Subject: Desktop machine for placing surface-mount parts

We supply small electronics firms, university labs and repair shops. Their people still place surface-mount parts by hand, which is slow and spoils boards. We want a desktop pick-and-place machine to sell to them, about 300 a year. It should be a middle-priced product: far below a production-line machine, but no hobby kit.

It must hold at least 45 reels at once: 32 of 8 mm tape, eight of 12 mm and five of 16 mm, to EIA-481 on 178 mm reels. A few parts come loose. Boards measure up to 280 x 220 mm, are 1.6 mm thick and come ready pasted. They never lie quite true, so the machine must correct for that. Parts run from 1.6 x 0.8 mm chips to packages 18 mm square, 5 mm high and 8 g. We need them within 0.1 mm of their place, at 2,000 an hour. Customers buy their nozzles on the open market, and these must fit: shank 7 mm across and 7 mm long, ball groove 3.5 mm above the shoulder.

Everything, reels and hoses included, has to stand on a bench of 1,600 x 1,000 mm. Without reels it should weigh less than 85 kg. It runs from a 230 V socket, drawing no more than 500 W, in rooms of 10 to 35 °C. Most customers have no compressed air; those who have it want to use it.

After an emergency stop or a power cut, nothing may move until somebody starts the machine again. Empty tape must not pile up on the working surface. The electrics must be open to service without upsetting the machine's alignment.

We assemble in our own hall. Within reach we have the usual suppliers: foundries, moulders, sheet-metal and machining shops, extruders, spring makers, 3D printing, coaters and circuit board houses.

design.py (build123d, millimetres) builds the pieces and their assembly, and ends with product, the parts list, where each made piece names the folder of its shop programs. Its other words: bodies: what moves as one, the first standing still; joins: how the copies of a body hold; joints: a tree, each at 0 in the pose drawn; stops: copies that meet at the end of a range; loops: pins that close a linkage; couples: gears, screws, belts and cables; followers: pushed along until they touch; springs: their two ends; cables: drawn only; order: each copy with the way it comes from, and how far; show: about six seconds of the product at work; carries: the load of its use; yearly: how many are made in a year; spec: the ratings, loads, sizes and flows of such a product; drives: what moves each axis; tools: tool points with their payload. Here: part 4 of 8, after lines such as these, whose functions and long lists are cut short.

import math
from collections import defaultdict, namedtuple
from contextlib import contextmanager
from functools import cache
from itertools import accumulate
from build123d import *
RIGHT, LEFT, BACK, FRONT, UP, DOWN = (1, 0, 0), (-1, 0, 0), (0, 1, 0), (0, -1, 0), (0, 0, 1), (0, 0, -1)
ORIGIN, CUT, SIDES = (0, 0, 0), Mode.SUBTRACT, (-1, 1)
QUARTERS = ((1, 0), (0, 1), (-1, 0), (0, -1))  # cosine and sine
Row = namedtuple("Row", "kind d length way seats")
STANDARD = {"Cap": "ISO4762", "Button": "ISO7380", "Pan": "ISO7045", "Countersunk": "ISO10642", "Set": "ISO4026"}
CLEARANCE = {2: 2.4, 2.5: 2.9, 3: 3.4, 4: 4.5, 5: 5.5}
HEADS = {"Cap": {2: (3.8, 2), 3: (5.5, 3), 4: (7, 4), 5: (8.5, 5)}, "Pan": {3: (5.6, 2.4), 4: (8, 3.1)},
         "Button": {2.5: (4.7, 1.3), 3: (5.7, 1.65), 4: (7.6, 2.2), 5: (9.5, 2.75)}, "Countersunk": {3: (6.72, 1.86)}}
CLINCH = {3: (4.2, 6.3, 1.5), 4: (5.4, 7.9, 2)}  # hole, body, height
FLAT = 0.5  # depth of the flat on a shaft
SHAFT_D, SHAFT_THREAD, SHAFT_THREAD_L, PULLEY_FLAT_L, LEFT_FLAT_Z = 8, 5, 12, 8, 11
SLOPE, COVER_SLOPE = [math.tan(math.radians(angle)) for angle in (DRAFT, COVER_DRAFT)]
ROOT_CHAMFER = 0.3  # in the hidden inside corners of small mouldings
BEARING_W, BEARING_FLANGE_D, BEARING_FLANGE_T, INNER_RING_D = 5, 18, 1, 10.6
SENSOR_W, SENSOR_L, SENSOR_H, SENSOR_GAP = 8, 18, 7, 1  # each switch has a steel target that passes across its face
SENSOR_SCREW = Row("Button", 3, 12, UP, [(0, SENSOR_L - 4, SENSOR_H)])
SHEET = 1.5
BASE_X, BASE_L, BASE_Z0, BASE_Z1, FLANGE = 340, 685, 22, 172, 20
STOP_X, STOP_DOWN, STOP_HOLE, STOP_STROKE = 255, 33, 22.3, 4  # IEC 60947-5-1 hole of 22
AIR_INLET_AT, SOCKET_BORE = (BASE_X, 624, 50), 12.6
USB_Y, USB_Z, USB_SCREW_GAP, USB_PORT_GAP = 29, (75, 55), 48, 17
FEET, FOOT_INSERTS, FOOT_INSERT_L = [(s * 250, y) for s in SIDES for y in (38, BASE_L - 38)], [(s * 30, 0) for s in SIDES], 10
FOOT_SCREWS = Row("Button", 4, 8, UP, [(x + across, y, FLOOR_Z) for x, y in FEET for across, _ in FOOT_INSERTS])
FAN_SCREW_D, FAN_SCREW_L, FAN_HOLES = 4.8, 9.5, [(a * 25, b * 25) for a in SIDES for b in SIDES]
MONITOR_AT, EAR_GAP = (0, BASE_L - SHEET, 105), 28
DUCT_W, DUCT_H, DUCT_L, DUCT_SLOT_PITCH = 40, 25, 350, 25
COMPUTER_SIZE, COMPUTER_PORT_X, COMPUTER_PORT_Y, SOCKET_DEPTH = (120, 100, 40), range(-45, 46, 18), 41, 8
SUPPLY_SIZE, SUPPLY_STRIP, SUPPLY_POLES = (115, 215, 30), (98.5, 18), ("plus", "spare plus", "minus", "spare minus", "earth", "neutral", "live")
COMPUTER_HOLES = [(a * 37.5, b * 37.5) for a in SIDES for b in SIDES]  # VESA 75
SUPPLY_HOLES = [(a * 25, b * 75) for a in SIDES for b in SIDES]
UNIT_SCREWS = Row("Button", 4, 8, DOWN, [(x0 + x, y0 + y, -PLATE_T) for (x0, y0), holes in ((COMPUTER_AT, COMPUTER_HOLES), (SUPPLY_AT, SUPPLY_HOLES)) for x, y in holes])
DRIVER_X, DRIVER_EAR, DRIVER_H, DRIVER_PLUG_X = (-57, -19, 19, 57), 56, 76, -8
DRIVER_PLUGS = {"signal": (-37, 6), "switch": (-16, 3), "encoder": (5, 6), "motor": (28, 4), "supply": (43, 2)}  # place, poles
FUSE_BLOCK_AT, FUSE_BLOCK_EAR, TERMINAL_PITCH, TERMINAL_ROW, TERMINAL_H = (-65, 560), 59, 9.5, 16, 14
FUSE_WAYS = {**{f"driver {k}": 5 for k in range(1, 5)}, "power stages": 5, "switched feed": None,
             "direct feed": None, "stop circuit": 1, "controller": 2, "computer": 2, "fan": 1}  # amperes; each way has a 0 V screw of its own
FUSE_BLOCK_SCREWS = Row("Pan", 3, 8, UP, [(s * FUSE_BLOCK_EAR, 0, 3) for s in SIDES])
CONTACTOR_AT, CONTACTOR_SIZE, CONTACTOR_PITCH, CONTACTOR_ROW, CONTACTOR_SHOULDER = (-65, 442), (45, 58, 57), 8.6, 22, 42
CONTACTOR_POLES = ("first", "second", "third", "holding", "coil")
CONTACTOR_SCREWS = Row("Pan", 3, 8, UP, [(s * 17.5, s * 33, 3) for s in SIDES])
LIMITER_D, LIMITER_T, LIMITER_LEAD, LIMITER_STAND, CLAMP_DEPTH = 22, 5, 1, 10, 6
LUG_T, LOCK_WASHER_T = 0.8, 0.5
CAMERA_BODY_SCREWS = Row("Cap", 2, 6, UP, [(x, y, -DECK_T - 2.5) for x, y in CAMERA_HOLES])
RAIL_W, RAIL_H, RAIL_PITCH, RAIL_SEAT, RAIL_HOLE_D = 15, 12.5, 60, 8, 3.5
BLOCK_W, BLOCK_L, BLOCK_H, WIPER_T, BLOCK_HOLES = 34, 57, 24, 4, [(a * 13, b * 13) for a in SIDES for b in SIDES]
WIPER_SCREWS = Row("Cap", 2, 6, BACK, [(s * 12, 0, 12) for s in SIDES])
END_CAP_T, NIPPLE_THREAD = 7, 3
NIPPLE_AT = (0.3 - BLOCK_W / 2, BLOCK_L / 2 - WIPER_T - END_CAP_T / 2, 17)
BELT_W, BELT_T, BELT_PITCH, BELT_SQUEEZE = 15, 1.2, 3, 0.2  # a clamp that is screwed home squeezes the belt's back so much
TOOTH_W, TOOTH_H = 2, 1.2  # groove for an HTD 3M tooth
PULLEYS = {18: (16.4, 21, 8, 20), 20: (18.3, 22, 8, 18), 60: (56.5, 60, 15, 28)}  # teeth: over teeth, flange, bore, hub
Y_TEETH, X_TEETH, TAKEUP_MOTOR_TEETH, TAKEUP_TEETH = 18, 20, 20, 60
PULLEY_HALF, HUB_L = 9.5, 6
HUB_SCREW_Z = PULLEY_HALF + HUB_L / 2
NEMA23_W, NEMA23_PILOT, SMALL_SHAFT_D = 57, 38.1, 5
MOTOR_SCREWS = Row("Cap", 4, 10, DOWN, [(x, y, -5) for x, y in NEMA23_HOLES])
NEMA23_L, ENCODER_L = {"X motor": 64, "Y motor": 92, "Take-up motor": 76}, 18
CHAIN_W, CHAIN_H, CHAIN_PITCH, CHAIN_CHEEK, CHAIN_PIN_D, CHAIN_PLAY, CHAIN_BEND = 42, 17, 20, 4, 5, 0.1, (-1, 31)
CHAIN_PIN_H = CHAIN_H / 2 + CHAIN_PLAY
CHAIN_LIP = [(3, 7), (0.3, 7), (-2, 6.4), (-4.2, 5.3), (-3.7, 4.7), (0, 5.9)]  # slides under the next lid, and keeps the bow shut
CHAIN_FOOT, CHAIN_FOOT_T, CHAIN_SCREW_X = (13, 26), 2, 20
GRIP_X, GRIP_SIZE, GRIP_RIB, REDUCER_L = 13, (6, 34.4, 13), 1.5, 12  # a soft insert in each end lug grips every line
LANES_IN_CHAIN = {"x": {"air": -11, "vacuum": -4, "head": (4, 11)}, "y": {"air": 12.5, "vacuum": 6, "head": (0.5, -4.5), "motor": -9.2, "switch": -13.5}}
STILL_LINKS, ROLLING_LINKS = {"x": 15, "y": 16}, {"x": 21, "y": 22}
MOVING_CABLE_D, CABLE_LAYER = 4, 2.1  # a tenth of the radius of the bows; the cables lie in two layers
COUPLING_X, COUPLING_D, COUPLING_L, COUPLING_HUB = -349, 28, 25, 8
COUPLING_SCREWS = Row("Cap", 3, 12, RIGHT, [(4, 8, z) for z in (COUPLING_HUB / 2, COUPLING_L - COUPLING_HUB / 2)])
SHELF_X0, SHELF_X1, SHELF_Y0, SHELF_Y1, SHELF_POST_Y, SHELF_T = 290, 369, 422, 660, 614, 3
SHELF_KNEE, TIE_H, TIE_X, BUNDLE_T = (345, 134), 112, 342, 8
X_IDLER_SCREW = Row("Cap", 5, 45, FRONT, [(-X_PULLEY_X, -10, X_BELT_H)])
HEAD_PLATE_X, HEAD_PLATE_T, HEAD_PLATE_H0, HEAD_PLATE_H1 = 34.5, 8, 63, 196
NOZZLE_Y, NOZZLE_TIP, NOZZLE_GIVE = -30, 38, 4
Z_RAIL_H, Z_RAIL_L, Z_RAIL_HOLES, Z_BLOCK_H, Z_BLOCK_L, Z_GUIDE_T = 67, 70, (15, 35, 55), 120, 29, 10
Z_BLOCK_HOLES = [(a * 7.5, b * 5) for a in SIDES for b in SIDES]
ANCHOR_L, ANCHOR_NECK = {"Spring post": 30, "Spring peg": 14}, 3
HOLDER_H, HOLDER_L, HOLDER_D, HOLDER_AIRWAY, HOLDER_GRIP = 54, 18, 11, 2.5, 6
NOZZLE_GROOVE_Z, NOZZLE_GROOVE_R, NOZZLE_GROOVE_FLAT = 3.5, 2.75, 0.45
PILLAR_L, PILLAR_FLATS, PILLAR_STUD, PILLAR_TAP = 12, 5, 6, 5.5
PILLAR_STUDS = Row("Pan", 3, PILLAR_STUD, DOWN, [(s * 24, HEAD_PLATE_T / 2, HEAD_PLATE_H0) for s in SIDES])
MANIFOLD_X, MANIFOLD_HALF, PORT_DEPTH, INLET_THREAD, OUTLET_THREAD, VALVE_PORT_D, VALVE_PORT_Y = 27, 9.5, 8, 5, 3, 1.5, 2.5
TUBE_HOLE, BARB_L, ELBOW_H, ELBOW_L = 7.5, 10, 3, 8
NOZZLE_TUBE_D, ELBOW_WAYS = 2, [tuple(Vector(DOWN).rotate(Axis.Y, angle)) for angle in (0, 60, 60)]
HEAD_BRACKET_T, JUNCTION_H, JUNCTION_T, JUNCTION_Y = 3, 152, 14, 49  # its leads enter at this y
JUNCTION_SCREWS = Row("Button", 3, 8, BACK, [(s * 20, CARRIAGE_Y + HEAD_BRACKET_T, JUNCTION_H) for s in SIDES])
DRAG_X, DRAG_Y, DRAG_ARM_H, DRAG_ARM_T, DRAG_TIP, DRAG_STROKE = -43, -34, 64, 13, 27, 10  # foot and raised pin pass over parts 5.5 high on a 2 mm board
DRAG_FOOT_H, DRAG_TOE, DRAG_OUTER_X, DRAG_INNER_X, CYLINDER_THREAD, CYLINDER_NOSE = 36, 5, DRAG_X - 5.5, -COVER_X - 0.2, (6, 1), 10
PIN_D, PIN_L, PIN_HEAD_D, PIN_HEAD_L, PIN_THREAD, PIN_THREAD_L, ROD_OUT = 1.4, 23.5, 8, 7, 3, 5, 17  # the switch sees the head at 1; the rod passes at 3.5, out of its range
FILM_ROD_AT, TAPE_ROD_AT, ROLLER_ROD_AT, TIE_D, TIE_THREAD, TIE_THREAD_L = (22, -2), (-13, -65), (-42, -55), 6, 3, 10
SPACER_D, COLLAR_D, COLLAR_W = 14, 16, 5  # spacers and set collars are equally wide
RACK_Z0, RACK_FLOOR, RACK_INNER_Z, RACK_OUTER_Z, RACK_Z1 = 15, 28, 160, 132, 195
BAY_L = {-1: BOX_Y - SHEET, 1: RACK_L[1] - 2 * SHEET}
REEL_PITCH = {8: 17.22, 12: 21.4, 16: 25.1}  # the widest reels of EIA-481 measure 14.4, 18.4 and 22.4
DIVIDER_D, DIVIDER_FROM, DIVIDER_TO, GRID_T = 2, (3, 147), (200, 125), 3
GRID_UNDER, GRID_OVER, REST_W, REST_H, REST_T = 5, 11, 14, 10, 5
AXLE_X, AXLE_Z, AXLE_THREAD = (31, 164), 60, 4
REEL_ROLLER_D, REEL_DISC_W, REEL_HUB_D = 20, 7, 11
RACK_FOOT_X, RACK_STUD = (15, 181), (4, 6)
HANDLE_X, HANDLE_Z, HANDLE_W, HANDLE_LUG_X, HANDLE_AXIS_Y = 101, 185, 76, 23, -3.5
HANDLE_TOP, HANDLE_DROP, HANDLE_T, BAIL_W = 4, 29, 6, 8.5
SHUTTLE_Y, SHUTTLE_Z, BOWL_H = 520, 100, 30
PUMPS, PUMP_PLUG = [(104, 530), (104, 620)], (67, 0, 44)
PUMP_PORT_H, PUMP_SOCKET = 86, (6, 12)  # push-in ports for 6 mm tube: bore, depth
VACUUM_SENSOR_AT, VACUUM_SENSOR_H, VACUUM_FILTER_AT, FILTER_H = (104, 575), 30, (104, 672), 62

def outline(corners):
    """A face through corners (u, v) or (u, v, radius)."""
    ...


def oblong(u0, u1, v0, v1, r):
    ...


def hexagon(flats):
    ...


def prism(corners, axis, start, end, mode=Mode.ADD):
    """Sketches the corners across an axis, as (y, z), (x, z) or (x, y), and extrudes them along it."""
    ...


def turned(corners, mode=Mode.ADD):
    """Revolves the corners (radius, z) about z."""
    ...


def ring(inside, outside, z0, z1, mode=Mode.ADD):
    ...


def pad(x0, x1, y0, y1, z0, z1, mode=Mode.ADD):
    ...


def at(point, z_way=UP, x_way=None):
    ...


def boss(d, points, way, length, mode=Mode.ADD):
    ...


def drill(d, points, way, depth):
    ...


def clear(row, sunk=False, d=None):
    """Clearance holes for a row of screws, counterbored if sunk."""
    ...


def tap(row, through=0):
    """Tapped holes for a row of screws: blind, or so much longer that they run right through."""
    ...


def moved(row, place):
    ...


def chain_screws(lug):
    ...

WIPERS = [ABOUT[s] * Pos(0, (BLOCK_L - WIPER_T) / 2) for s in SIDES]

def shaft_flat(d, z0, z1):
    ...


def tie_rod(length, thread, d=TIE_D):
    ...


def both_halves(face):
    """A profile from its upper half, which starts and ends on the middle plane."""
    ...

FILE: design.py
@cache
def make_grid_rest():
    with BuildPart() as piece:  # welded to a bay's end wall, under the grid's outer strip
        prism(oblong(-REST_W / 2, REST_W / 2, -REST_H, 0, 1), "y", -REST_T / 2, REST_T / 2)
    return piece.part


@cache
def make_roller_axle_left():
    return tie_rod(BAY_L[-1], AXLE_THREAD)


@cache
def make_roller_axle_right():
    return tie_rod(BAY_L[1], AXLE_THREAD)


@cache
def make_divider_rod():
    with BuildPart() as piece:
        Cylinder(DIVIDER_D / 2, round(math.dist(DIVIDER_FROM, DIVIDER_TO)) + 2)
    return piece.part


def reel_roller(tape):
    """The disc runs between a reel's flanges, whose rims ride on the two hubs. The hubs fill the slot, so each roller keeps the next in its place."""
    bore, rim, hub, c = TIE_D / 2 + 0.15, REEL_ROLLER_D / 2, REEL_HUB_D / 2, ROOT_CHAMFER
    end, disc = REEL_PITCH[tape] / 2 - 0.05, REEL_DISC_W / 2
    with BuildPart() as piece:  # drafted both ways from its middle
        turned(both_halves([(bore, 0), (bore + end * SLOPE, end), (hub - end * SLOPE, end), (hub, 1 + c), (hub + c, 1), (8 - c, 1), (8, 1 + c), (8.1, disc), (rim - 0.1, disc, 0.8), (rim, 0)]))
    return piece.part


@cache
def make_reel_roller_8():
    return reel_roller(8)


@cache
def make_reel_roller_12():
    return reel_roller(12)


@cache
def make_reel_roller_16():
    return reel_roller(16)

# ---------------------------------------------------------------- Bought: fasteners and bearings

@cache
def make_screw(kind, d, length):
    across, high = HEADS.get(kind, {}).get(d, (d, 0))
    head = {"Cap": [(across / 2, 0), (across / 2, high, d / 10), (0, high)], "Pan": [(across / 2, 0), (across / 2, high, high * 0.6), (0, high)],
            "Button": [(across / 2, 0), (across / 2, high * 0.2), (across * 0.3, high, high / 2), (0, high)], "Countersunk": [(across / 2, 0), (0, 0)], "Set": [(0, 0)]}[kind]
    with BuildPart() as piece:
        turned([(0, -length), (d / 2, -length), (d / 2, -high if kind == "Countersunk" else 0), *head])
        top = head[-1][1]
        if kind == "Pan":
            with Locations(Pos(0, 0, top), Pos(0, 0, top) * Rot(0, 0, 90)):
                Box(d, d / 4, high, mode=CUT)
        else:
            prism(hexagon(d * (0.8 if kind == "Cap" else 0.5 if kind == "Set" else 0.6)), "z", top - d * 0.4, top, CUT)
    return piece.part


@cache
def make_nut(d, flats, high):
    with BuildPart() as piece:
        prism(hexagon(flats), "z", 0, high)
        drill(d, [ORIGIN], UP, high)
    return piece.part


@cache
def make_lock_nut():
    with BuildPart() as piece:
        prism(hexagon(8), "z", 0, 4.7)
        turned([(0, 4.7), (3.75, 4.7), (3.2, 6.2), (0, 6.2)])
        drill(X_IDLER_SCREW.d, [ORIGIN], UP, 6.2)
    return piece.part


@cache
def make_pillar():
    with BuildPart() as piece:
        prism(hexagon(PILLAR_FLATS), "z", 0, PILLAR_L)
        boss(PILLAR_STUDS.d, [ORIGIN], DOWN, PILLAR_STUD)
        drill(PILLAR_STUDS.d, [(0, 0, PILLAR_L)], DOWN, PILLAR_TAP)
    return piece.part


@cache
def make_fan_screw():
    r, length = FAN_SCREW_D / 2, FAN_SCREW_L
    with BuildPart() as piece:
        turned([(0, -length), (0.5, -length), (r, -5.7), (r, 0), (4.55, 0), (4.55, 4, 2), (0, 4)])
        with Locations((0, 0, 4)), PolarLocations(0, 2, angular_range=180):
            Box(FAN_SCREW_D, 1.2, 4, mode=CUT)
    return piece.part


@cache
def make_clinch_nut(d):
    shank, body, high = CLINCH[d]
    with BuildPart() as piece:
        ring(d, shank, -0.9, 0)
        ring(d, body, 0, high)
    return piece.part


@cache
def make_round(d, length, bore=0):
    """A pin, disc, sleeve or ring that stands on z = 0."""
    with BuildPart() as piece:
        ring(bore, d, 0, length)
    return piece.part


@cache
def make_buffer(d, high):
    with BuildPart() as piece:
        turned([(0, -high), (0.42 * d, -high, 1), (d / 2, 0), (0, 0)])
    return piece.part


@cache
def make_e_clip(groove, outside, thickness):
    with BuildPart() as piece:
        ring(groove, outside, 0, thickness)
        prism([(0, -0.37 * groove), (outside / 2, -groove / 2), (outside / 2, groove / 2), (0, 0.37 * groove)], "z", 0, thickness, CUT)
    return piece.part


@cache
def make_flanged_outer_ring():
    with BuildPart() as piece:
        ring(INNER_RING_D + 0.1, BEARING_FLANGE_D, 0, BEARING_FLANGE_T)
        ring(INNER_RING_D + 0.1, 16, BEARING_FLANGE_T, BEARING_W)
    return piece.part


@cache
def make_ball():
    with BuildPart() as piece:
        Sphere(1)
    return piece.part


@cache
def make_o_ring(bore, cord):
    with BuildPart() as piece:
        Torus((bore + cord) / 2, cord / 2)
    return piece.part


@cache
def make_collar(bore, d):
    with BuildPart() as piece:
        ring(bore + 0.04, d, -COLLAR_W / 2, COLLAR_W / 2)
        drill(3, [ORIGIN], RIGHT, d)
    return piece.part


# ---------------------------------------------------------------- Bought: guides and drives

def rail_section(width, high, play=0):
    half = [(width / 2 + play, -play), (width / 2 + play, high * 0.5), (width * 0.4 + play, high * 0.65), (width / 2 + play, high * 0.8), (width / 2 + play, high + play)]
    return half + [(-x, z) for x, z in half[::-1]]


@cache
def make_rail(length, holes, width=RAIL_W, high=RAIL_H, seat=RAIL_SEAT):
    with BuildPart() as piece:
        prism(rail_section(width, high), "y", 0, length)
        clear(Row("Cap", 3, seat, UP, [(0, y, seat) for y in holes]), sunk=True, d=RAIL_HOLE_D)
    return piece.part


@cache
def make_guide_block():
    half, wiper_screw, nipple = BLOCK_L / 2 - WIPER_T, make_screw(*WIPER_SCREWS[:3]), grease_nipple()
    with BuildPart() as piece:  # as sold, with its grease nipple and the screws of its wipers
        prism(oblong(-BLOCK_W / 2, BLOCK_W / 2, 4.5, BLOCK_H, 1), "y", END_CAP_T - half, half - END_CAP_T)
        prism(oblong(NIPPLE_AT[0], -NIPPLE_AT[0], 4.5, BLOCK_H - 0.5, 1.5), "y", -half, half)  # end caps, which turn the balls round
        prism(rail_section(RAIL_W, RAIL_H, 0.04), "y", -half, half, CUT)
        drill(4, [(x, y, BLOCK_H) for x, y in BLOCK_HOLES], DOWN, 6)
        with Locations(at(NIPPLE_AT, LEFT)):
            add(nipple)
        with Locations(*[wiper * at(seat, WIPER_SCREWS.way) for wiper in WIPERS for seat in WIPER_SCREWS.seats]):
            add(wiper_screw)
    return piece.part


def grease_nipple():
    with BuildPart() as piece:
        turned([(0, -3.5), (NIPPLE_THREAD / 2, -3.5), (NIPPLE_THREAD / 2, 2), (1.2, 3), (1.9, 4.2, 1), (0.9, 5.5), (0, 5.5)])
        prism(hexagon(4), "z", 0, 2)
        drill(1, [(0, 0, -3.5)], UP, 9)
    return piece.part


@cache
def make_guide_wiper():
    with BuildPart() as piece:
        prism(oblong(0.3 - BLOCK_W / 2, BLOCK_W / 2 - 0.3, 4.5, BLOCK_H - 0.5, 1.5), "y", -WIPER_T / 2, WIPER_T / 2)
        prism(rail_section(RAIL_W, RAIL_H, 0.1), "y", -WIPER_T / 2, WIPER_T / 2, CUT)
        clear(WIPER_SCREWS, sunk=True)
    return piece.part


@cache
def make_z_block():
    with BuildPart() as piece:
        prism(oblong(-10, 10, 2, Z_GUIDE_T, 0.5), "y", -Z_BLOCK_L / 2, Z_BLOCK_L / 2)
        prism(rail_section(9, 6.5, 0.03), "y", -Z_BLOCK_L / 2, Z_BLOCK_L / 2, CUT)
        drill(3, [(x, y, Z_GUIDE_T) for x, y in Z_BLOCK_HOLES], DOWN, 3.6)
    return piece.part


def toothed_rim(teeth, bore):
    over, flange, h = *PULLEYS[teeth][:2], PULLEY_HALF
    turned([(bore / 2, -h), (flange / 2, -h), (flange / 2, 1 - h), (over / 2, 1 - h), (over / 2, h - 1), (flange / 2, h - 1), (flange / 2, h), (bore / 2, h)])
    with PolarLocations(over / 2 - TOOTH_H + TOOTH_W / 2, teeth):
        Cylinder(TOOTH_W / 2, 2 * h - 2, mode=CUT)


def hub_screws(teeth):
    """A set screw on the shaft's flat; the Y pulleys have a second one at a right angle."""
    r = PULLEYS[teeth][2] / 2
    return [Row("Set", 3, 5, RIGHT, [(r - FLAT + 5, 0, HUB_SCREW_Z)]), Row("Set", 3, 5, BACK, [(0, r + 5, HUB_SCREW_Z)])][:2 if teeth == Y_TEETH else 1]


@cache
def make_pulley(teeth):
    (over, _, bore, hub), h = PULLEYS[teeth], PULLEY_HALF
    with BuildPart() as piece:
        toothed_rim(teeth, bore + 0.03)
        ring(bore + 0.03, bore + 2.4, -h - 1, -h)
        ring(bore + 0.03, hub, h, h + HUB_L)
        for s in SIDES * (over > 2 * hub):
            turned([(hub / 2, s * h), (hub / 2, s * (h - 3)), (over / 2 - 5, s * (h - 3)), (over / 2 - 4, s * h)], CUT)
        for row in hub_screws(teeth):
            drill(row.d, [(0, 0, HUB_SCREW_Z)], row.way, hub)
    return piece.part


@cache
def make_x_idler():
    with BuildPart() as piece:
        toothed_rim(X_TEETH, 8.1)
    return piece.part


@cache
def make_belt(first, second, span):
    """A closed belt round two pulleys of so many teeth, the first at the origin and the second along x."""
    a, b = PULLEYS[first][0] / 2, PULLEYS[second][0] / 2
    lean = math.acos((a - b) / span)
    wrapped, run = first * (math.pi - lean) / math.tau, span * math.sin(lean) / BELT_PITCH
    count = round(wrapped + run + second * lean / math.tau)

    def point(k, out, along=0):
        """So many teeth from the first pulley's far side, so far outside the belt's lands, and so much further along."""
        near, far = min(abs(k), wrapped) / first, max(abs(k) - wrapped - run, 0) / second
        angle, straight = math.pi - math.tau * (near + far), 0 if far else max(abs(k) - wrapped, 0) * BELT_PITCH
        sense, r = math.copysign(1, k), (b if far else a) + out
        along = straight + sense * along
        return span * (far > 0) + r * math.cos(angle) + along * math.sin(angle), sense * (r * math.sin(angle) - along * math.cos(angle))

    ends = [[point(k, BELT_T) for k in arc] for arc in ((-wrapped, 0, wrapped), (wrapped + run, count, -wrapped - run))]
    root, tip, high = TOOTH_W / 2 - 0.05, TOOTH_W / 5, TOOTH_H - 0.1
    with BuildPart() as piece:
        with BuildSketch():
            add(Face(Wire([edge for arc, other in (ends, ends[::-1]) for edge in (Edge.make_three_point_arc(*arc), Edge.make_line(arc[-1], other[0]))])))
            add(outline([point(k, *corner) for k in range(-count, count) for corner in ((0, -root), (-high, -tip), (-high, tip), (0, root))]), mode=CUT)
        extrude(amount=BELT_W / 2, both=True)
    return piece.part


@cache
def make_coupling():
    with BuildPart() as piece:
        ring(SHAFT_D, COUPLING_D, 0, COUPLING_L)
        for z in (0, COUPLING_L - COUPLING_HUB):
            pad(-0.5, 0.5, 0, COUPLING_D, z, z + COUPLING_HUB, CUT)
        for z in (COUPLING_HUB, COUPLING_L - COUPLING_HUB - 1):
            pad(-COUPLING_D, COUPLING_D, 0, COUPLING_D, z, z + 1, CUT)
        tap(COUPLING_SCREWS, through=2)
        clear(COUPLING_SCREWS._replace(length=4), sunk=True)
    return piece.part


def motor_outlet(name):
    return -NEMA23_W / 2 - 5, 0, 9 - NEMA23_L[name]


@cache
def make_nema23(name, encoder=ENCODER_L):
    half, neck, length = NEMA23_W / 2, 19, NEMA23_L[name]

    def section(inset):
        quarter = [(half - inset, neck - inset, 1), (neck - inset, neck - inset, 4), (neck - inset, half - inset, 1)]
        return [(c * x - s * y, s * x + c * y, r) for c, s in QUARTERS for x, y, r in quarter]

    with BuildPart() as piece:
        prism(oblong(-half, half, -half, half, 4), "z", -5, 0)
        prism(section(0.4), "z", -length, 0)  # stator and encoder hood
        for z in (-13, encoder - length):  # bearing shields
            prism(section(0), "z", z, z + 12)
        boss(NEMA23_PILOT, [ORIGIN], UP, 1.6)
        boss(11, [motor_outlet(name)], RIGHT, 6)
        drill(SHAFT_D + 0.1, [(0, 0, -20)], UP, 22)
        drill(5.5, [(x, y, -length) for s in SIDES for x, y in ((s * 22, s * 10), (-s * 10, s * 22))], UP, 1.5)  # tie screws
        clear(MOTOR_SCREWS, d=5)
    return piece.part


@cache
def make_small_motor(width, length, pilot, holes, thread):
    half, corner = width / 2, width / 14
    with BuildPart() as piece:
        for z0, z1, cut in ((-length, 0, 2 * corner), (-length, -0.75 * length, corner), (-0.25 * length, 0, corner)):  # stator, bearing shields
            prism([(c * x - s * y, s * x + c * y) for c, s in QUARTERS for x, y in ((half, half - cut), (half - cut, half))], "z", z0, z1)
        boss(pilot, [ORIGIN], UP, 1.5)
        drill(5.1, [(0, 0, -length)], UP, length + 2)
        drill(thread, [(x, y, 0) for x, y in holes], DOWN, 1.5 * thread)
    return piece.part


@cache
def make_motor_shaft(d, inside, outside, bore=0):
    with BuildPart() as piece:
        ring(bore, d, -inside, outside)
        if not bore:  # a hollow shaft is round, and seals in its holder
            shaft_flat(d, 5, outside)
    return piece.part


CHAIN_LAPS = (CHAIN_W / 2 - CHAIN_CHEEK, (CHAIN_W - CHAIN_CHEEK) / 2 - CHAIN_PLAY), ((CHAIN_W - CHAIN_CHEEK) / 2 + CHAIN_PLAY, CHAIN_W / 2)  # inner, outer
LID_OUTWARD = {"x": Rot(0, 180, 0), "y": Rot(0, 0, 180)}


@cache
def make_chain_link():
    """Runs along x from its pins to its bores; the lid is on top, on the outside of the bow."""
    r, ((inner, step_in), (step_out, outer)) = CHAIN_H / 2, CHAIN_LAPS
    with BuildPart() as piece:
        prism(oblong(-r, CHAIN_PITCH + r, -r, r, r), "y", inner, outer)
        for x, y0, y1 in ((0, step_in, outer), (CHAIN_PITCH, inner, step_out)):
            drill(CHAIN_H + 4 * CHAIN_PLAY, [(x, y0, 0)], BACK, y1 - y0)
            pad(x - 4, x + 4, y0, y1, -r, r, CUT)
        boss(CHAIN_PIN_D, [(0, inner, 0)], BACK, CHAIN_CHEEK - 0.3)
        drill(CHAIN_PIN_D + 2 * CHAIN_PLAY, [(CHAIN_PITCH, inner, 0)], BACK, CHAIN_CHEEK)
        for s, gap in ((1, 0.3), (-1, 4)):  # lid, crossbar
            pad(gap, CHAIN_PITCH - gap, 0, inner - 0.2, s * (r - 1.5), s * r)
            pad(6, CHAIN_PITCH - 6, 0, inner, s * (r - 1.5), s * r)
        prism(CHAIN_LIP, "y", 0, inner - 0.2)
        mirror(about=Plane.XZ)
    return piece.part


def chain_lug(lap):
    (x0, x1), outer = CHAIN_FOOT, lap[1]
    for s in SIDES:
        prism([(-5, 5, 5), (-5, -5, 5), (3, -5, 3), (5.5, -2), (x0, -2), (x0, -CHAIN_PIN_H), (x1, -CHAIN_PIN_H), (x1, -4), (x0 + 3, 5)], "y", *[s * y for y in lap])
    pad(x0, x1, -outer, outer, -CHAIN_PIN_H, CHAIN_FOOT_T - CHAIN_PIN_H)
    for s in SIDES:  # ribs that hold the grip
        for x in (GRIP_X - GRIP_SIZE[0] / 2 - 1, GRIP_X + GRIP_SIZE[0] / 2):
            pad(x, x + 1, s * (CHAIN_LAPS[0][0] - GRIP_RIB), s * outer, -2, 5)
        pad(GRIP_X - GRIP_SIZE[0] / 2, GRIP_X + GRIP_SIZE[0] / 2, s * CHAIN_LAPS[0][0], s * outer, -2, 5)
    clear(chain_screws(Pos()))


@cache
def make_line_grip(axis):
    lanes, d = LANES_IN_CHAIN[axis], MOVING_CABLE_D
    with BuildPart() as piece:
        with BuildSketch(Plane.YZ):
            Rectangle(*GRIP_SIZE[1:])
            with Locations((lanes["air"], 0), (lanes["vacuum"], 0)):
                Circle(d / 2, mode=CUT)
            with Locations(*[(y, s * CABLE_LAYER) for y in lanes["head"] for s in SIDES]):
                Circle(d / 2, mode=CUT)
            if "motor" in lanes:
                with Locations(*[(lanes["motor"], s * CABLE_LAYER) for s in SIDES]):
                    Circle(d / 2, mode=CUT)
                with Locations((lanes["switch"], 0)):
                    Circle(1.5, mode=CUT)
        extrude(amount=GRIP_SIZE[0] / 2, both=True)
    return piece.part


@cache
def make_tube_reducer():
    half, r = GRIP_SIZE[0] / 2, MOVING_CABLE_D / 2 + 0.1
    with BuildPart() as piece:  # barbs for bores of 4 and 2.5
        turned([(0.9, -REDUCER_L), (1.8, -REDUCER_L), (2.4, 4 - REDUCER_L), (2, 4 - REDUCER_L), (2, -half - 1), (3, -half - 1), (3, -half), (r, -half), (r, half),
                (1.25, half), (1.25, REDUCER_L - 4), (1.6, REDUCER_L - 4), (1.15, REDUCER_L), (0.9, REDUCER_L)])
    return piece.part


@cache
def make_chain_lug():
    with BuildPart() as piece:
        chain_lug(CHAIN_LAPS[0])
        for s in SIDES:
            boss(CHAIN_PIN_D, [(0, s * CHAIN_LAPS[0][0], 0)], (0, s, 0), CHAIN_CHEEK - 0.3)
    return piece.part


@cache
def make_chain_run(axis):
    link, pins = make_chain_link(), [-k * CHAIN_PITCH for k in range(STILL_LINKS[axis])]
    with BuildPart() as piece:
        chain_lug(CHAIN_LAPS[1])
        with Locations(*[Pos(x, 0) * LID_OUTWARD[axis] for x in pins]):
            add(link)
        for s in SIDES:
            boss(CHAIN_PIN_D + 1, [(x, s * CHAIN_LAPS[1][0], 0) for x in pins], (0, s, 0), 1)
    return piece.part


# ---------------------------------------------------------------- Bought: air and vision

@cache
def make_nozzle():
    z, root, flat = NOZZLE_GROOVE_Z, NOZZLE_GROOVE_R, NOZZLE_GROOVE_FLAT
    mouth = flat + 3.5 - root
    with BuildPart() as piece:  # 7 mm shank with ball groove
        turned([(1.3, -4), (2, -4), (5, -2), (5, 0), (3.5, 0), (3.5, z - mouth), (root, z - flat), (root, z + flat), (3.5, z + mouth), (3.5, 6.6), (3.1, 7), (1.7, 7), (1.7, -1), (1.3, -1)])
    return piece.part


@cache
def make_nozzle_tip(d, bore):
    drop, collar = HOLDER_H - NOZZLE_TIP, max(d / 2, 2)
    with BuildPart() as piece:  # gives against the nozzle's spring when it meets a part
        turned([(bore / 2, -drop), (d / 2, -drop), (d / 2, 3 - drop), (collar, -4.5 - NOZZLE_GIVE), (collar, -4 - NOZZLE_GIVE), (1.27, -4 - NOZZLE_GIVE), (1.27, -1), (1.67, -1), (1.67, 0.5),
                (0.8, 0.5), (0.8, 5 - drop), (bore / 2, 3 - drop)])
    return piece.part


@cache
def make_swivel():
    with BuildPart() as piece:
        turned([(2.5, 0), (4.5, 0), (4.5, 15), (NOZZLE_TUBE_D / 2, 15), (NOZZLE_TUBE_D / 2, 8), (1.2, 8), (1.2, 5), (2.5, 5)])
    return piece.part


@cache
def make_spring_anchor(length):
    """From the middle of its neck."""
    with BuildPart() as piece:
        turned([(0, ANCHOR_NECK - length), (1.5, ANCHOR_NECK - length), (1.5, -0.5), (1, -0.5, 0.4), (1, 0.5, 0.4), (1.5, 0.5), (1.5, ANCHOR_NECK, 0.4), (0, ANCHOR_NECK)])
    return piece.part


@cache
def make_tube_bush():
    with BuildPart() as piece:
        turned([(3.2, -HEAD_PLATE_T), (TUBE_HOLE / 2, -HEAD_PLATE_T), (TUBE_HOLE / 2, 0), (4.7, 0), (4.7, 1), (3.2, 1, 0.8)])
    return piece.part


@cache
def make_hose_barb():
    with BuildPart() as piece:
        turned([(0, -4), (INLET_THREAD / 2, -4), (INLET_THREAD / 2, 0), (1.25, 3), (1.25, 6), (1.6, 6), (1.15, BARB_L), (0, BARB_L)])
        prism(hexagon(7), "z", 0, 3)
        drill(1.8, [(0, 0, -4)], UP, BARB_L + 4)
    return piece.part


@cache
def make_elbow_barb():
    with BuildPart() as piece:
        elbow_body(2.5)
        with Locations(at((ELBOW_L - 3, 0, ELBOW_H), RIGHT)):
            Cone(1.6, 1.25, 3, align=(Align.CENTER, Align.CENTER, Align.MIN))
        drill(1.4, [(0, 0, ELBOW_H)], RIGHT, ELBOW_L)
    return piece.part


@cache
def make_push_in_elbow():
    with BuildPart() as piece:
        elbow_body(5)
        drill(1.4, [(0, 0, ELBOW_H)], RIGHT, ELBOW_L)
        drill(NOZZLE_TUBE_D, [(ELBOW_L, 0, ELBOW_H)], LEFT, 5)
    return piece.part


def elbow_body(branch):
    turned([(0, -3), (OUTLET_THREAD / 2, -3), (OUTLET_THREAD / 2, 0), (2.75, 0), (2.75, 2 * ELBOW_H, 0.5), (0, 2 * ELBOW_H)])
    boss(branch, [(0, 0, ELBOW_H)], RIGHT, ELBOW_L)
    drill(1.6, [(0, 0, -3)], UP, ELBOW_H + 4)


@cache
def make_valve():
    with BuildPart() as piece:
        pad(-5, 5, -9.5, 9.5, -12, 0)
        prism(oblong(-5, 5, -4.5, 4.5, 1.5), "z", -32, -12)
        drill(VALVE_PORT_D, [(0, s * VALVE_PORT_Y, 0) for s in SIDES], DOWN, 3)
        drill(VALVE_PORT_D, [(0, 0, -32)], UP, 3)  # exhaust
        drill(CLEARANCE[2], [(0, s * 7, 0) for s in SIDES], DOWN, 12)
    return piece.part


@cache
def make_drag_cylinder():
    with BuildPart() as piece:
        turned([(1.55, -CYLINDER_NOSE), (3, -CYLINDER_NOSE), (3, 0), (4, 0), (4, 22), (3, 22), (3, 30), (0, 30), (0, 18), (3, 18), (3, 15 - DRAG_STROKE), (1.55, 15 - DRAG_STROKE)])
    return piece.part


@cache
def make_drag_piston():
    with BuildPart() as piece:
        turned([(0, -ROD_OUT), (PIN_THREAD / 2, -ROD_OUT), (PIN_THREAD / 2, 15), (2.95, 15), (2.95, 18), (0, 18)])
    return piece.part


@cache
def make_camera(width, length, barrel, *holes):
    with BuildPart() as piece:
        prism(oblong(-width / 2, width / 2, -width / 2, width / 2, 2), "z", -length, 0)
        turned([(0, 0), (6, 0), (6, barrel), (4.5, barrel), (4, barrel - 1), (0, barrel - 1)])
        for x, y in holes:
            drill(CAMERA_BODY_SCREWS.d, [(x, y, 0)], DOWN, 5)
    return piece.part


@cache
def make_ring_light():
    with BuildPart() as piece:
        ring(33, 43.8, 0, 4)
        with Locations((0, 0, 5)), PolarLocations(19.2, 24):
            Box(3, 3, 2)
    return piece.part


@cache
def make_pump():
    with BuildPart() as piece:
        prism(oblong(-38, 38, -34, 34, 4), "z", 0, 3)
        for z0, z1, inset in ((3, 72, 1), (50, 58, 0), (60, 72, 0)):  # crank case, diaphragm housing, valve head
            prism(oblong(inset - 50, -10, inset - 22, 22 - inset, 5), "z", z0, z1)
        boss(5.5, [(a * 15 - 30, b * 17, 72) for a in SIDES for b in SIDES], UP, 2)
        for d, length in ((44, 68), (42, 72), (14, 76)):  # motor, brush cap, bearing
            boss(d, [(-10, 0, 30)], RIGHT, length)
        pad(60, PUMP_PLUG[0], -7, 7, PUMP_PLUG[2] - 3, PUMP_PLUG[2] + 3)
        boss(11, [(-30, s * 10, 72) for s in SIDES], UP, PUMP_PORT_H - 72)
        drill(PUMP_SOCKET[0], [(-30, s * 10, PUMP_PORT_H) for s in SIDES], DOWN, PUMP_SOCKET[1])
        drill(3.5, [(-30, s * 10, 72) for s in SIDES], UP, 10)
        drill(CLEARANCE[4], [(a * 30, a * 28, 0) for a in SIDES], UP, 3)
    return piece.part


def footed_unit(high):
    """The foot and the two push-in ports of a unit in the vacuum line."""
    prism(oblong(-36, 36, -8, 8, 3), "z", 0, 3)
    drill(CLEARANCE[4], [(s * 30, 0, 0) for s in SIDES], UP, 3)
    boss(10, [(s * 12, 0, high - 8) for s in SIDES], UP, 8)
    drill(6, [(s * 12, 0, high) for s in SIDES], DOWN, 6)


@cache
def make_vacuum_filter():
    with BuildPart() as piece:
        turned([(0, 3), (10, 3), (12, 8), (12, 42), (0, 42)])
        prism(oblong(-19, 19, -12.5, 12.5, 6), "z", 42, FILTER_H - 8)
        footed_unit(FILTER_H)
    return piece.part


@cache
def make_vacuum_sensor():
    with BuildPart() as piece:
        prism(oblong(-20, 20, -7, 7, 2), "z", 3, VACUUM_SENSOR_H - 8)
        footed_unit(VACUUM_SENSOR_H)
    return piece.part


@cache
def make_silencer():
    d, stem = PUMP_SOCKET
    with BuildPart() as piece:
        turned([(2, -stem), (d / 2, -stem), (d / 2, 2), (7, 4), (7, 24, 2), (0, 24), (0, 20), (2, 20)])
    return piece.part


@cache
def make_shuttle_valve():
    with BuildPart() as piece:  # an inlet at each end, the outlet toward +y
        prism(oblong(-19, 19, -9, 9, 2), "z", 0, 20)
        for way, reach in ((LEFT, 27), (RIGHT, 27), (BACK, 17)):
            boss(11, [(0, 0, 13)], way, reach)
        drill(4, [(-27, 0, 13)], RIGHT, 54)
        drill(3.5, [(0, 0, 13)], BACK, 17)
        drill(3, [(s * EAR_GAP / 2, 0, 0) for s in SIDES], UP, 6)
    return piece.part


@cache
def make_regulator():
    with BuildPart() as piece:
        prism(oblong(-18, 18, -18, 18, 4), "z", -38, -SHEET)
        turned([(0, -38 - BOWL_H), (12, -38 - BOWL_H, 6), (12, -38), (0, -38)])  # filter bowl
        turned([(0, -SHEET), (13, -SHEET), (13, 8), (8, 8), (8, 24), (0, 24)])
    return piece.part


@cache
def make_regulator_knob():
    with BuildPart() as piece:
        turned([(0, 24.1), (8.1, 24.1), (8.1, 8.1), (11.5, 8.1), (10.5, 32, 2), (7.5, 32), (7.5, 31), (0, 31)])
        with Locations((0, 0, 22)), PolarLocations(12.2, 10):
            Cylinder(1.8, 20, mode=CUT)
    return piece.part


@cache
def make_regulator_ring():
    with BuildPart() as piece:
        ring(26, 34, 0, 6)
        with Locations((0, 0, 3)), PolarLocations(17.5, 12):
            Cylinder(1.5, 6, mode=CUT)
    return piece.part


@cache
def make_throttle():
    with BuildPart() as piece:
        turned([(0, -24), (5, -24), (5, -8), (6, -8), (6, 0), (4.5, 0), (4.5, 11), (2, 11), (2, 17), (0, 17)])
        prism(hexagon(14), "z", 0, 4)
    return piece.part


@cache
def make_throttle_knob():
    with BuildPart() as piece:
        turned([(0, 17.05), (2.05, 17.05), (2.05, 11.1), (5, 11.1), (6, 14), (6, 21, 1), (0, 21)])
        with Locations((0, 0, 17)), PolarLocations(6.2, 16):
            Cylinder(0.6, 8, mode=CUT)
    return piece.part


@cache
def make_gauge():
    with BuildPart() as piece:
        turned([(0, -14), (6, -14), (6, 0), (20, 0), (20, 10, 1), (17, 10), (17, 8), (0, 8)])
    return piece.part


@cache
def make_gauge_dial():
    with BuildPart() as piece:
        ring(0, 34, 8, 9)
        with Locations((0, 0, 9)), PolarLocations(14, 11, -45, 270, endpoint=True):
            Box(3, 0.5, 0.4, mode=CUT)
        prism([(-1, -1), (1, -1), (0.2, 12), (-0.2, 12)], "z", 9, 9.4)
    return piece.part


@cache
def make_bulkhead():
    with BuildPart() as piece:
        turned([(0, -14), (6, -14), (6, 3), (4, 3), (4, 5.5), (5.5, 5.5), (5.5, 7), (0, 7)])
        prism(hexagon(14), "z", 0, 4)
        drill(4, [(0, 0, -14)], UP, 21)
    return piece.part


# ---------------------------------------------------------------- Bought: electrics and hardware

@cache
def make_stop_body():
    with BuildPart() as piece:
        turned([(0, -18), (11, -18), (11, 1), (14.5, 1), (14.5, 7), (8.05, 7), (8.05, 4 - STOP_STROKE), (0, 4 - STOP_STROKE)])
    return piece.part


@cache
def make_stop_mushroom():
    with BuildPart() as piece:
        turned([(0, 4), (8, 4), (8, 11.5), (17, 11.5), (19.5, 13), (19.5, 22, 3), (10, 24, 30), (0, 24)])
    return piece.part


@cache
def make_stop_contacts():
    with BuildPart() as piece:
        prism(oblong(-15, 15, -15, 15, 3), "z", 0, 42)
        drill(22, [ORIGIN], UP, 18)
    return piece.part


@cache
def make_start_button():
    with BuildPart() as piece:
        turned([(0, -28), (9.5, -28), (9.5, 0), (11, 0), (10, 2), (7.5, 2), (7.5, 1), (6.5, 1), (6.5, 2), (0, 2)])
    return piece.part


def socket_key(mode):
    pad(-0.8, 0.8, SOCKET_BORE / 2 - 1, SOCKET_BORE / 2 + 0.5, -12, 6, mode)


@cache
def make_round_socket():
    with BuildPart() as piece:
        turned([(SOCKET_BORE / 2, -12), (8, -12), (8, 0), (9.5, 0), (9.5, 2), (8, 2), (8, 7), (SOCKET_BORE / 2, 7)])
        socket_key(Mode.ADD)
    return piece.part


@cache
def make_round_socket_insert():
    with BuildPart() as piece:
        ring(0, SOCKET_BORE, -12, 6)
        drill(SOCKET_BORE - 1, [ORIGIN], UP, 6)
        socket_key(CUT)
        with Locations((0, 0, 2.5)), PolarLocations(3.2, 4):
            Cylinder(0.6, 5)
    return piece.part


@cache
def make_mains_switch():
    with BuildPart() as piece:
        prism(oblong(-15.5, 15.5, -12.5, 12.5, 1.5), "z", 0, 2)
        prism([(-13.9, 0), (-13.9, -SHEET), (-14.6, -SHEET), (-13.9, -7), (-13.9, -22), (13.9, -22), (13.9, -7), (14.6, -SHEET), (13.9, -SHEET), (13.9, 0)], "y", -10.9, 10.9)
        pad(-12.5, 12.5, -9.5, 9.5, -7, 2, CUT)
        drill(3.1, [(0, -10.5, 0)], BACK, 21)
    return piece.part


@cache
def make_mains_rocker():
    with BuildPart() as piece:
        prism([(-11, -3), (11, -1), (10.5, 7), (0, 4, 10), (-11.5, 3)], "y", -9.3, 9.3)
        boss(3, [(0, -10.4, 0)], BACK, 20.8)
    return piece.part


@cache
def make_usb_socket():
    with BuildPart() as piece:
        prism(oblong(-6, 6, -28, 28, 5), "z", -6, 0)
        pad(-6, 6, -19, 19, -28, -6)
        for s in SIDES:
            pad(-2.6, 2.6, s * USB_PORT_GAP / 2 - 6.3, s * USB_PORT_GAP / 2 + 6.3, -9, 0, CUT)  # USB type A
            pad(0.3, 2.1, s * USB_PORT_GAP / 2 - 5.5, s * USB_PORT_GAP / 2 + 5.5, -9, -0.5)
        drill(3, [(0, s * USB_SCREW_GAP / 2, 0) for s in SIDES], DOWN, 6)
    return piece.part


@cache
def make_monitor_socket():
    with BuildPart() as piece:
        prism(oblong(-18, 18, -6, 6, 5), "z", 0, 6)
        pad(-10, 10, -6, 6, 6, 28)
        prism([(-7, 2.3), (-7, -0.8), (-5.2, -2.3), (5.2, -2.3), (7, -0.8), (7, 2.3)], "z", 0, 7, CUT)  # HDMI type A
        drill(3, [(s * EAR_GAP / 2, 0, 0) for s in SIDES], UP, 6)
    return piece.part


@cache
def make_wiring_duct():
    half = DUCT_W / 2
    with BuildPart() as piece:
        prism(oblong(-half, half, 0, DUCT_H, 1), "y", 0, DUCT_L)
        pad(1.2 - half, half - 1.2, 0, DUCT_L, 1.2, DUCT_H - 1.2, CUT)
        with Locations((0, DUCT_L / 2, DUCT_H / 2)), GridLocations(0, DUCT_SLOT_PITCH, 1, DUCT_L // DUCT_SLOT_PITCH - 1):
            Box(DUCT_W, 10, DUCT_H - 7, mode=CUT)
    return piece.part


@cache
def make_mains_inlet():
    with BuildPart() as piece:
        prism(oblong(-22, 22, -18, 18, 4), "z", 0, 3)
        prism(oblong(-13.8, 13.8, -15.8, 15.8, 1), "z", -45, 0)
        prism([(-12, -4), (12, -4), (12, 7), (7, 12), (-7, 12), (-12, 7)], "z", -14, 3, CUT)  # IEC 60320 C14
        with Locations((-7, 2, -8), (7, 2, -8), (0, 6, -8)):
            Box(2, 4, 14)
        prism(oblong(-12, 12, -14, -7, 1), "z", 3, 4)  # fuse drawer
        drill(CLEARANCE[3], [(s * 18, 0, 0) for s in SIDES], UP, 3)
    return piece.part


@cache
def make_fan():
    with BuildPart() as piece:
        prism(oblong(-30, 30, -30, 30, 4), "z", 0, 15)
        drill(57, [ORIGIN], UP, 15)
        boss(25, [(0, 0, 1)], UP, 14)
        with Locations((0, 0, 14)), PolarLocations(20, 4):
            Box(19, 3, 2)
        with PolarLocations(19, 7), Locations(Pos(0, 0, 6.5) * Rot(40, 0, 0)):
            Box(16, 12, 1)
        drill(3.8, [(x, y, 0) for x, y in FAN_HOLES], UP, 15)
    return piece.part


@cache
def make_gland():
    with BuildPart() as piece:
        prism(hexagon(19), "z", 0, 3.5)
        turned([(0, -8), (8, -8), (8, 5.5), (10.5, 5.5), (10.5, 20), (7.6, 25), (0, 25)])
        drill(10, [(0, 0, -8)], UP, 33)
    return piece.part


@cache
def make_computer():
    (width, length, high), ports = COMPUTER_SIZE, [(x, s * COMPUTER_PORT_Y) for x in COMPUTER_PORT_X for s in SIDES]
    with BuildPart() as piece:
        prism(oblong(-width / 2, width / 2, -length / 2, length / 2, 4), "z", 0, high)
        with Locations((0, 0, high)):
            with GridLocations(7, 0, 16, 1):  # cooling fins
                Box(4.5, 2 * COMPUTER_PORT_Y - 16, 20, mode=CUT)
            with Locations(*ports):
                Box(13, 6, 2 * SOCKET_DEPTH, mode=CUT)
        drill(UNIT_SCREWS.d, [(x, y, 0) for x, y in COMPUTER_HOLES], UP, 5)
    return piece.part


def barrier_strip(count, y, z):
    """A row of screw terminals along x between their barriers, the screws' heads at height z."""
    half = count * TERMINAL_PITCH / 2 + 1
    pad(-half, half, y - 8, y + 8, 3, z + 4)
    with Locations((0, y, z)), GridLocations(TERMINAL_PITCH, 0, count, 1):
        Box(TERMINAL_PITCH - 2, 16, 8, mode=CUT)
        Cylinder(3, 4, align=(Align.CENTER, Align.CENTER, Align.MAX))


@cache
def make_power_supply():
    width, length, high = SUPPLY_SIZE
    with BuildPart() as piece:
        prism(oblong(-width / 2, width / 2, 0, high, 1.5), "y", -length / 2, length / 2)
        pad(1.5 - width / 2, width / 2 - 1.5, length / 2 - 18, length / 2, 6, high, CUT)
        barrier_strip(len(SUPPLY_POLES), *SUPPLY_STRIP)
        with Locations((0, -10, high)), GridLocations(9, 42, 11, 4):  # vents
            Box(4, 34, 2, mode=CUT)
        drill(UNIT_SCREWS.d, [(x, y, 0) for x, y in SUPPLY_HOLES], UP, 5)
    return piece.part

@cache
def make_driver():
    with BuildPart() as piece:
        pad(-17, 17, -DRIVER_EAR - 3.5, DRIVER_EAR + 3.5, 0, 3)
        pad(-17, 17, -51, 51, 3, 66)
        with Locations(*[(17, 0, 12 + 8 * k) for k in range(7)]):  # heat sink
            Box(16, 102, 5.5, mode=CUT)
        for y, poles in DRIVER_PLUGS.values():
            with Locations((DRIVER_PLUG_X, y, DRIVER_H)):
                Box(12, 4 * poles, 10, align=(Align.CENTER, Align.CENTER, Align.MAX))
                with Locations((-6, 0, -4)), GridLocations(0, 4, 1, poles):
                    Cylinder(1.4, 3, rotation=(0, 90, 0), mode=CUT)
        drill(CLEARANCE[3], [(0, s * DRIVER_EAR, 0) for s in SIDES], UP, 3)
    return piece.part


@cache
def make_fuse_block():
    """Two buses, each with its feed. Across a way lie its blade fuse, its plus screw and its screw on the 0 V bar."""
    half = len(FUSE_WAYS) * TERMINAL_PITCH / 2 + 1
    with BuildPart() as piece:
        prism(oblong(-FUSE_BLOCK_EAR - 4, FUSE_BLOCK_EAR + 4, -1.5 * TERMINAL_ROW, 1.5 * TERMINAL_ROW, 3), "z", 0, 3)
        for y in (0, -TERMINAL_ROW):
            barrier_strip(len(FUSE_WAYS), y, TERMINAL_H)
        pad(-half, half, -TERMINAL_ROW / 2 - 1, 1 - TERMINAL_ROW / 2, 3, TERMINAL_H + 4)
        pad(-half, half, TERMINAL_ROW / 2, 1.5 * TERMINAL_ROW, 3, TERMINAL_H + 4)
        with Locations(*[(fuse_way_x(way), TERMINAL_ROW, TERMINAL_H + 8) for way, amperes in FUSE_WAYS.items() if amperes]):
            Box(3.8, 11, 9)
        clear(FUSE_BLOCK_SCREWS)
    return piece.part


def fuse_way_x(way):
    return (list(FUSE_WAYS).index(way) - (len(FUSE_WAYS) - 1) / 2) * TERMINAL_PITCH


def contactor_clamp(pole, end):
    """The mouth of a pole's front or rear screw clamp."""
    return (CONTACTOR_POLES.index(pole) - (len(CONTACTOR_POLES) - 1) / 2) * CONTACTOR_PITCH, end * CONTACTOR_ROW, CONTACTOR_SHOULDER


@cache
def make_contactor():
    width, length, high = CONTACTOR_SIZE
    with BuildPart() as piece:
        for half, z0, z1 in ((length / 2 + 8, 0, 3), (length / 2, 3, CONTACTOR_SHOULDER), (CONTACTOR_ROW - 8, CONTACTOR_SHOULDER, high)):  # foot, body, front
            prism(oblong(-width / 2, width / 2, -half, half, 1.5), "z", z0, z1)
        clamps = [contactor_clamp(pole, end) for pole in CONTACTOR_POLES for end in SIDES]
        drill(5, clamps, DOWN, 1)
        drill(LIMITER_LEAD, clamps, DOWN, CLAMP_DEPTH)
        clear(CONTACTOR_SCREWS)
    return piece.part


@cache
def make_inrush_limiter():
    middle = LIMITER_STAND + LIMITER_D / 2
    with BuildPart() as piece:
        boss(LIMITER_D, [(0, -LIMITER_T / 2, middle)], BACK, LIMITER_T)
        fillet(piece.edges().filter_by(GeomType.CIRCLE), 1.5)
        boss(LIMITER_LEAD, [(s * CONTACTOR_PITCH / 2, 0, -CLAMP_DEPTH) for s in SIDES], UP, CLAMP_DEPTH + middle)
    return piece.part


@cache
def make_head_junction():
    with BuildPart() as piece:
        pad(-24, 24, -JUNCTION_T, 0, -6, 6)
        drill(3, [(x, 0, 0) for x, _, _ in JUNCTION_SCREWS.seats], FRONT, 6)
    return piece.part


@cache
def make_earth_stud():
    with BuildPart() as piece:
        ring(0, 4, 0, 12)
    return piece.part


@cache
def make_earth_lug():
    with BuildPart() as piece:
        ring(4.3, 8, 0, LUG_T)
        pad(3, 16, -2, 2, 0, LUG_T)
        boss(4, [(8, 0, 2.4)], RIGHT, 8)
    return piece.part


@cache
def make_proximity_switch():
    with BuildPart() as piece:  # senses toward -y
        prism(oblong(-SENSOR_W / 2, SENSOR_W / 2, 0, SENSOR_H, 0.5), "y", 0, SENSOR_L)
        clear(SENSOR_SCREW)
    return piece.part


@cache
def make_cable_tie():
    """Round a strip of sheet that lies on x = 0, and the lines on it."""
    half = (SHELF_Y1 - SHELF_POST_Y) / 2
    with BuildPart() as piece:
        for grow, mode in ((1, Mode.ADD), (0, CUT)):
            x, y = SHELF_T + BUNDLE_T + grow, half + grow
            prism([(-grow, -y), (x, -y, 6), (x, y, 4), (-grow, y)], "z", -1.8, 1.8, mode)
        pad(-1, 4, -half - 5, -half - 0.5, -2.5, 2.5)
    return piece.part


@cache
def make_base_foot():
    with BuildPart() as piece:
        prism(oblong(-50, 50, -25, 25, 10), "z", 0, BASE_Z0)
        fillet(piece.edges().group_by(Axis.Z)[0], 3)
        drill(FOOT_SCREWS.d, [(x, y, BASE_Z0) for x, y in FOOT_INSERTS], DOWN, FOOT_INSERT_L)
    return piece.part


@cache
def make_rack_foot():
    with BuildPart() as piece:
        turned([(0, 0), (10, 0, 2), (12, RACK_Z0), (0, RACK_Z0)])
        boss(RACK_STUD[0], [(0, 0, RACK_Z0)], UP, RACK_STUD[1])
    return piece.part


@cache
def make_handle_plate():
    half, inner = HANDLE_W / 2, HANDLE_W / 2 - BAIL_W - 0.2
    with BuildPart() as piece:
        prism([(-half, HANDLE_TOP), (-half, -HANDLE_DROP, 12), (half, -HANDLE_DROP, 12), (half, HANDLE_TOP)], "y", -0.8, 0)
        prism([(0, HANDLE_TOP), (-HANDLE_T, HANDLE_TOP, 1), (-HANDLE_T, -7), (0, -11)], "x", -inner, inner)
        for s in SIDES:
            drill(3.1, [(s * inner, HANDLE_AXIS_Y, 0)], (-s, 0, 0), 3.5)
        drill(3, [(s * HANDLE_LUG_X, 0, 0) for s in SIDES], FRONT, HANDLE_T - 1)
    return piece.part


@cache
def make_handle_bail():
    half, r = HANDLE_W / 2, HANDLE_T + HANDLE_AXIS_Y
    with BuildPart() as piece:
        prism([(-half, 0), (-half, -HANDLE_DROP, 12), (half, -HANDLE_DROP, 12), (half, 0)], "y", -HANDLE_T, HANDLE_AXIS_Y + r)
        boss(2 * r, [(-half, HANDLE_AXIS_Y, 0)], RIGHT, HANDLE_W)
        prism(oblong(BAIL_W - half, half - BAIL_W, 6 - HANDLE_DROP, HANDLE_DROP, 7), "y", -HANDLE_T - 1, 0, CUT)
        for s in SIDES:
            boss(3, [(s * (half - BAIL_W), HANDLE_AXIS_Y, 0)], (-s, 0, 0), 3.5)
    return piece.part


# ---------------------------------------------------------------- Places, in the order of assembly
# Set screws in metal, and all screws on bridge, head and shafts, go in with medium threadlocker; the manifold's plug and the threaded fittings with sealant.
# Shafts are bonded in their bearings, and the clamp rods in the front bar, with retaining compound.

PLACES, BODIES, JOINS, STEPS, SCREWS = defaultdict(list), defaultdict(list, frame=[]), [], [[]], {}
JOINTS, COUPLES, LOOPS, SPRINGS, STOPS = [], [], [], [], []


def copy_of(name, place, body="frame"):
    PLACES[name].append(place)
    BODIES[body].append(f"{name}-{len(PLACES[name])}")
    return BODIES[body][-1]


def put(copies, way=None, travel=40, then=(), **how):
    if then:
        how["path"] = [list(move) for move in (Vector(way).normalized() * travel, *then)]
    elif way is not None:
        how.update({"from": list(way), "travel": travel})
    STEPS[-1].append({"put": copies, **how})


def join(copies, others, how):
    JOINS.extend([a, b, how] for a in copies for b in others)


def fit(name, places, way=None, travel=40, body="frame", to=(), by="press", **how):
    """One step: copies of a piece come from one way, and are joined to others."""
    copies = [copy_of(name, place, body) for place in (places if isinstance(places, list) else [places])]
    put(copies, way, travel, **how)
    join(copies, to, by)
    return copies


def screw(row, frames=Pos(), body="frame", **how):
    rows = [moved(row, frame) for frame in (frames if isinstance(frames, list) else [frames])]
    name = f"{row.kind} screw M{row.d}x{row.length}"
    SCREWS[name] = {"bought": f"{STANDARD[row.kind]} M{row.d}x{row.length}", "finish": "stainless steel"}
    return fit(name, [at(seat, r.way) for r in rows for seat in r.seats], rows[0].way, row.length + 4, body, **how)


def behind(row, depth, frame=Pos()):
    """The places of the nuts of a row, so far behind its bearing faces."""
    row = moved(row, frame)
    return [at(Vector(seat) - Vector(row.way) * depth, -Vector(row.way)) for seat in row.seats]


def clinch(row, depth, sheet, frame=Pos(), body="frame"):
    fit(f"Clinch nut M{row.d}", behind(row, depth, frame), -Vector(moved(row, frame).way), 5, body, to=sheet)


def only(row, test):
    return row._replace(seats=[seat for seat in row.seats if test(*seat)])


@contextmanager
def group(name, way=None, travel=40, then=()):
    STEPS.append([])
    yield
    steps = STEPS.pop()
    STEPS[-1].append({"group": name, "steps": steps})
    put(["@" + name], way, travel, then)


def panel_part(name, points, out, nut, then=()):
    fit(name, [at(point, out) for point in points], out)
    fit(nut, [at(Vector(point) - Vector(out) * SHEET, -Vector(out)) for point in points], -Vector(out), 30, then=then)
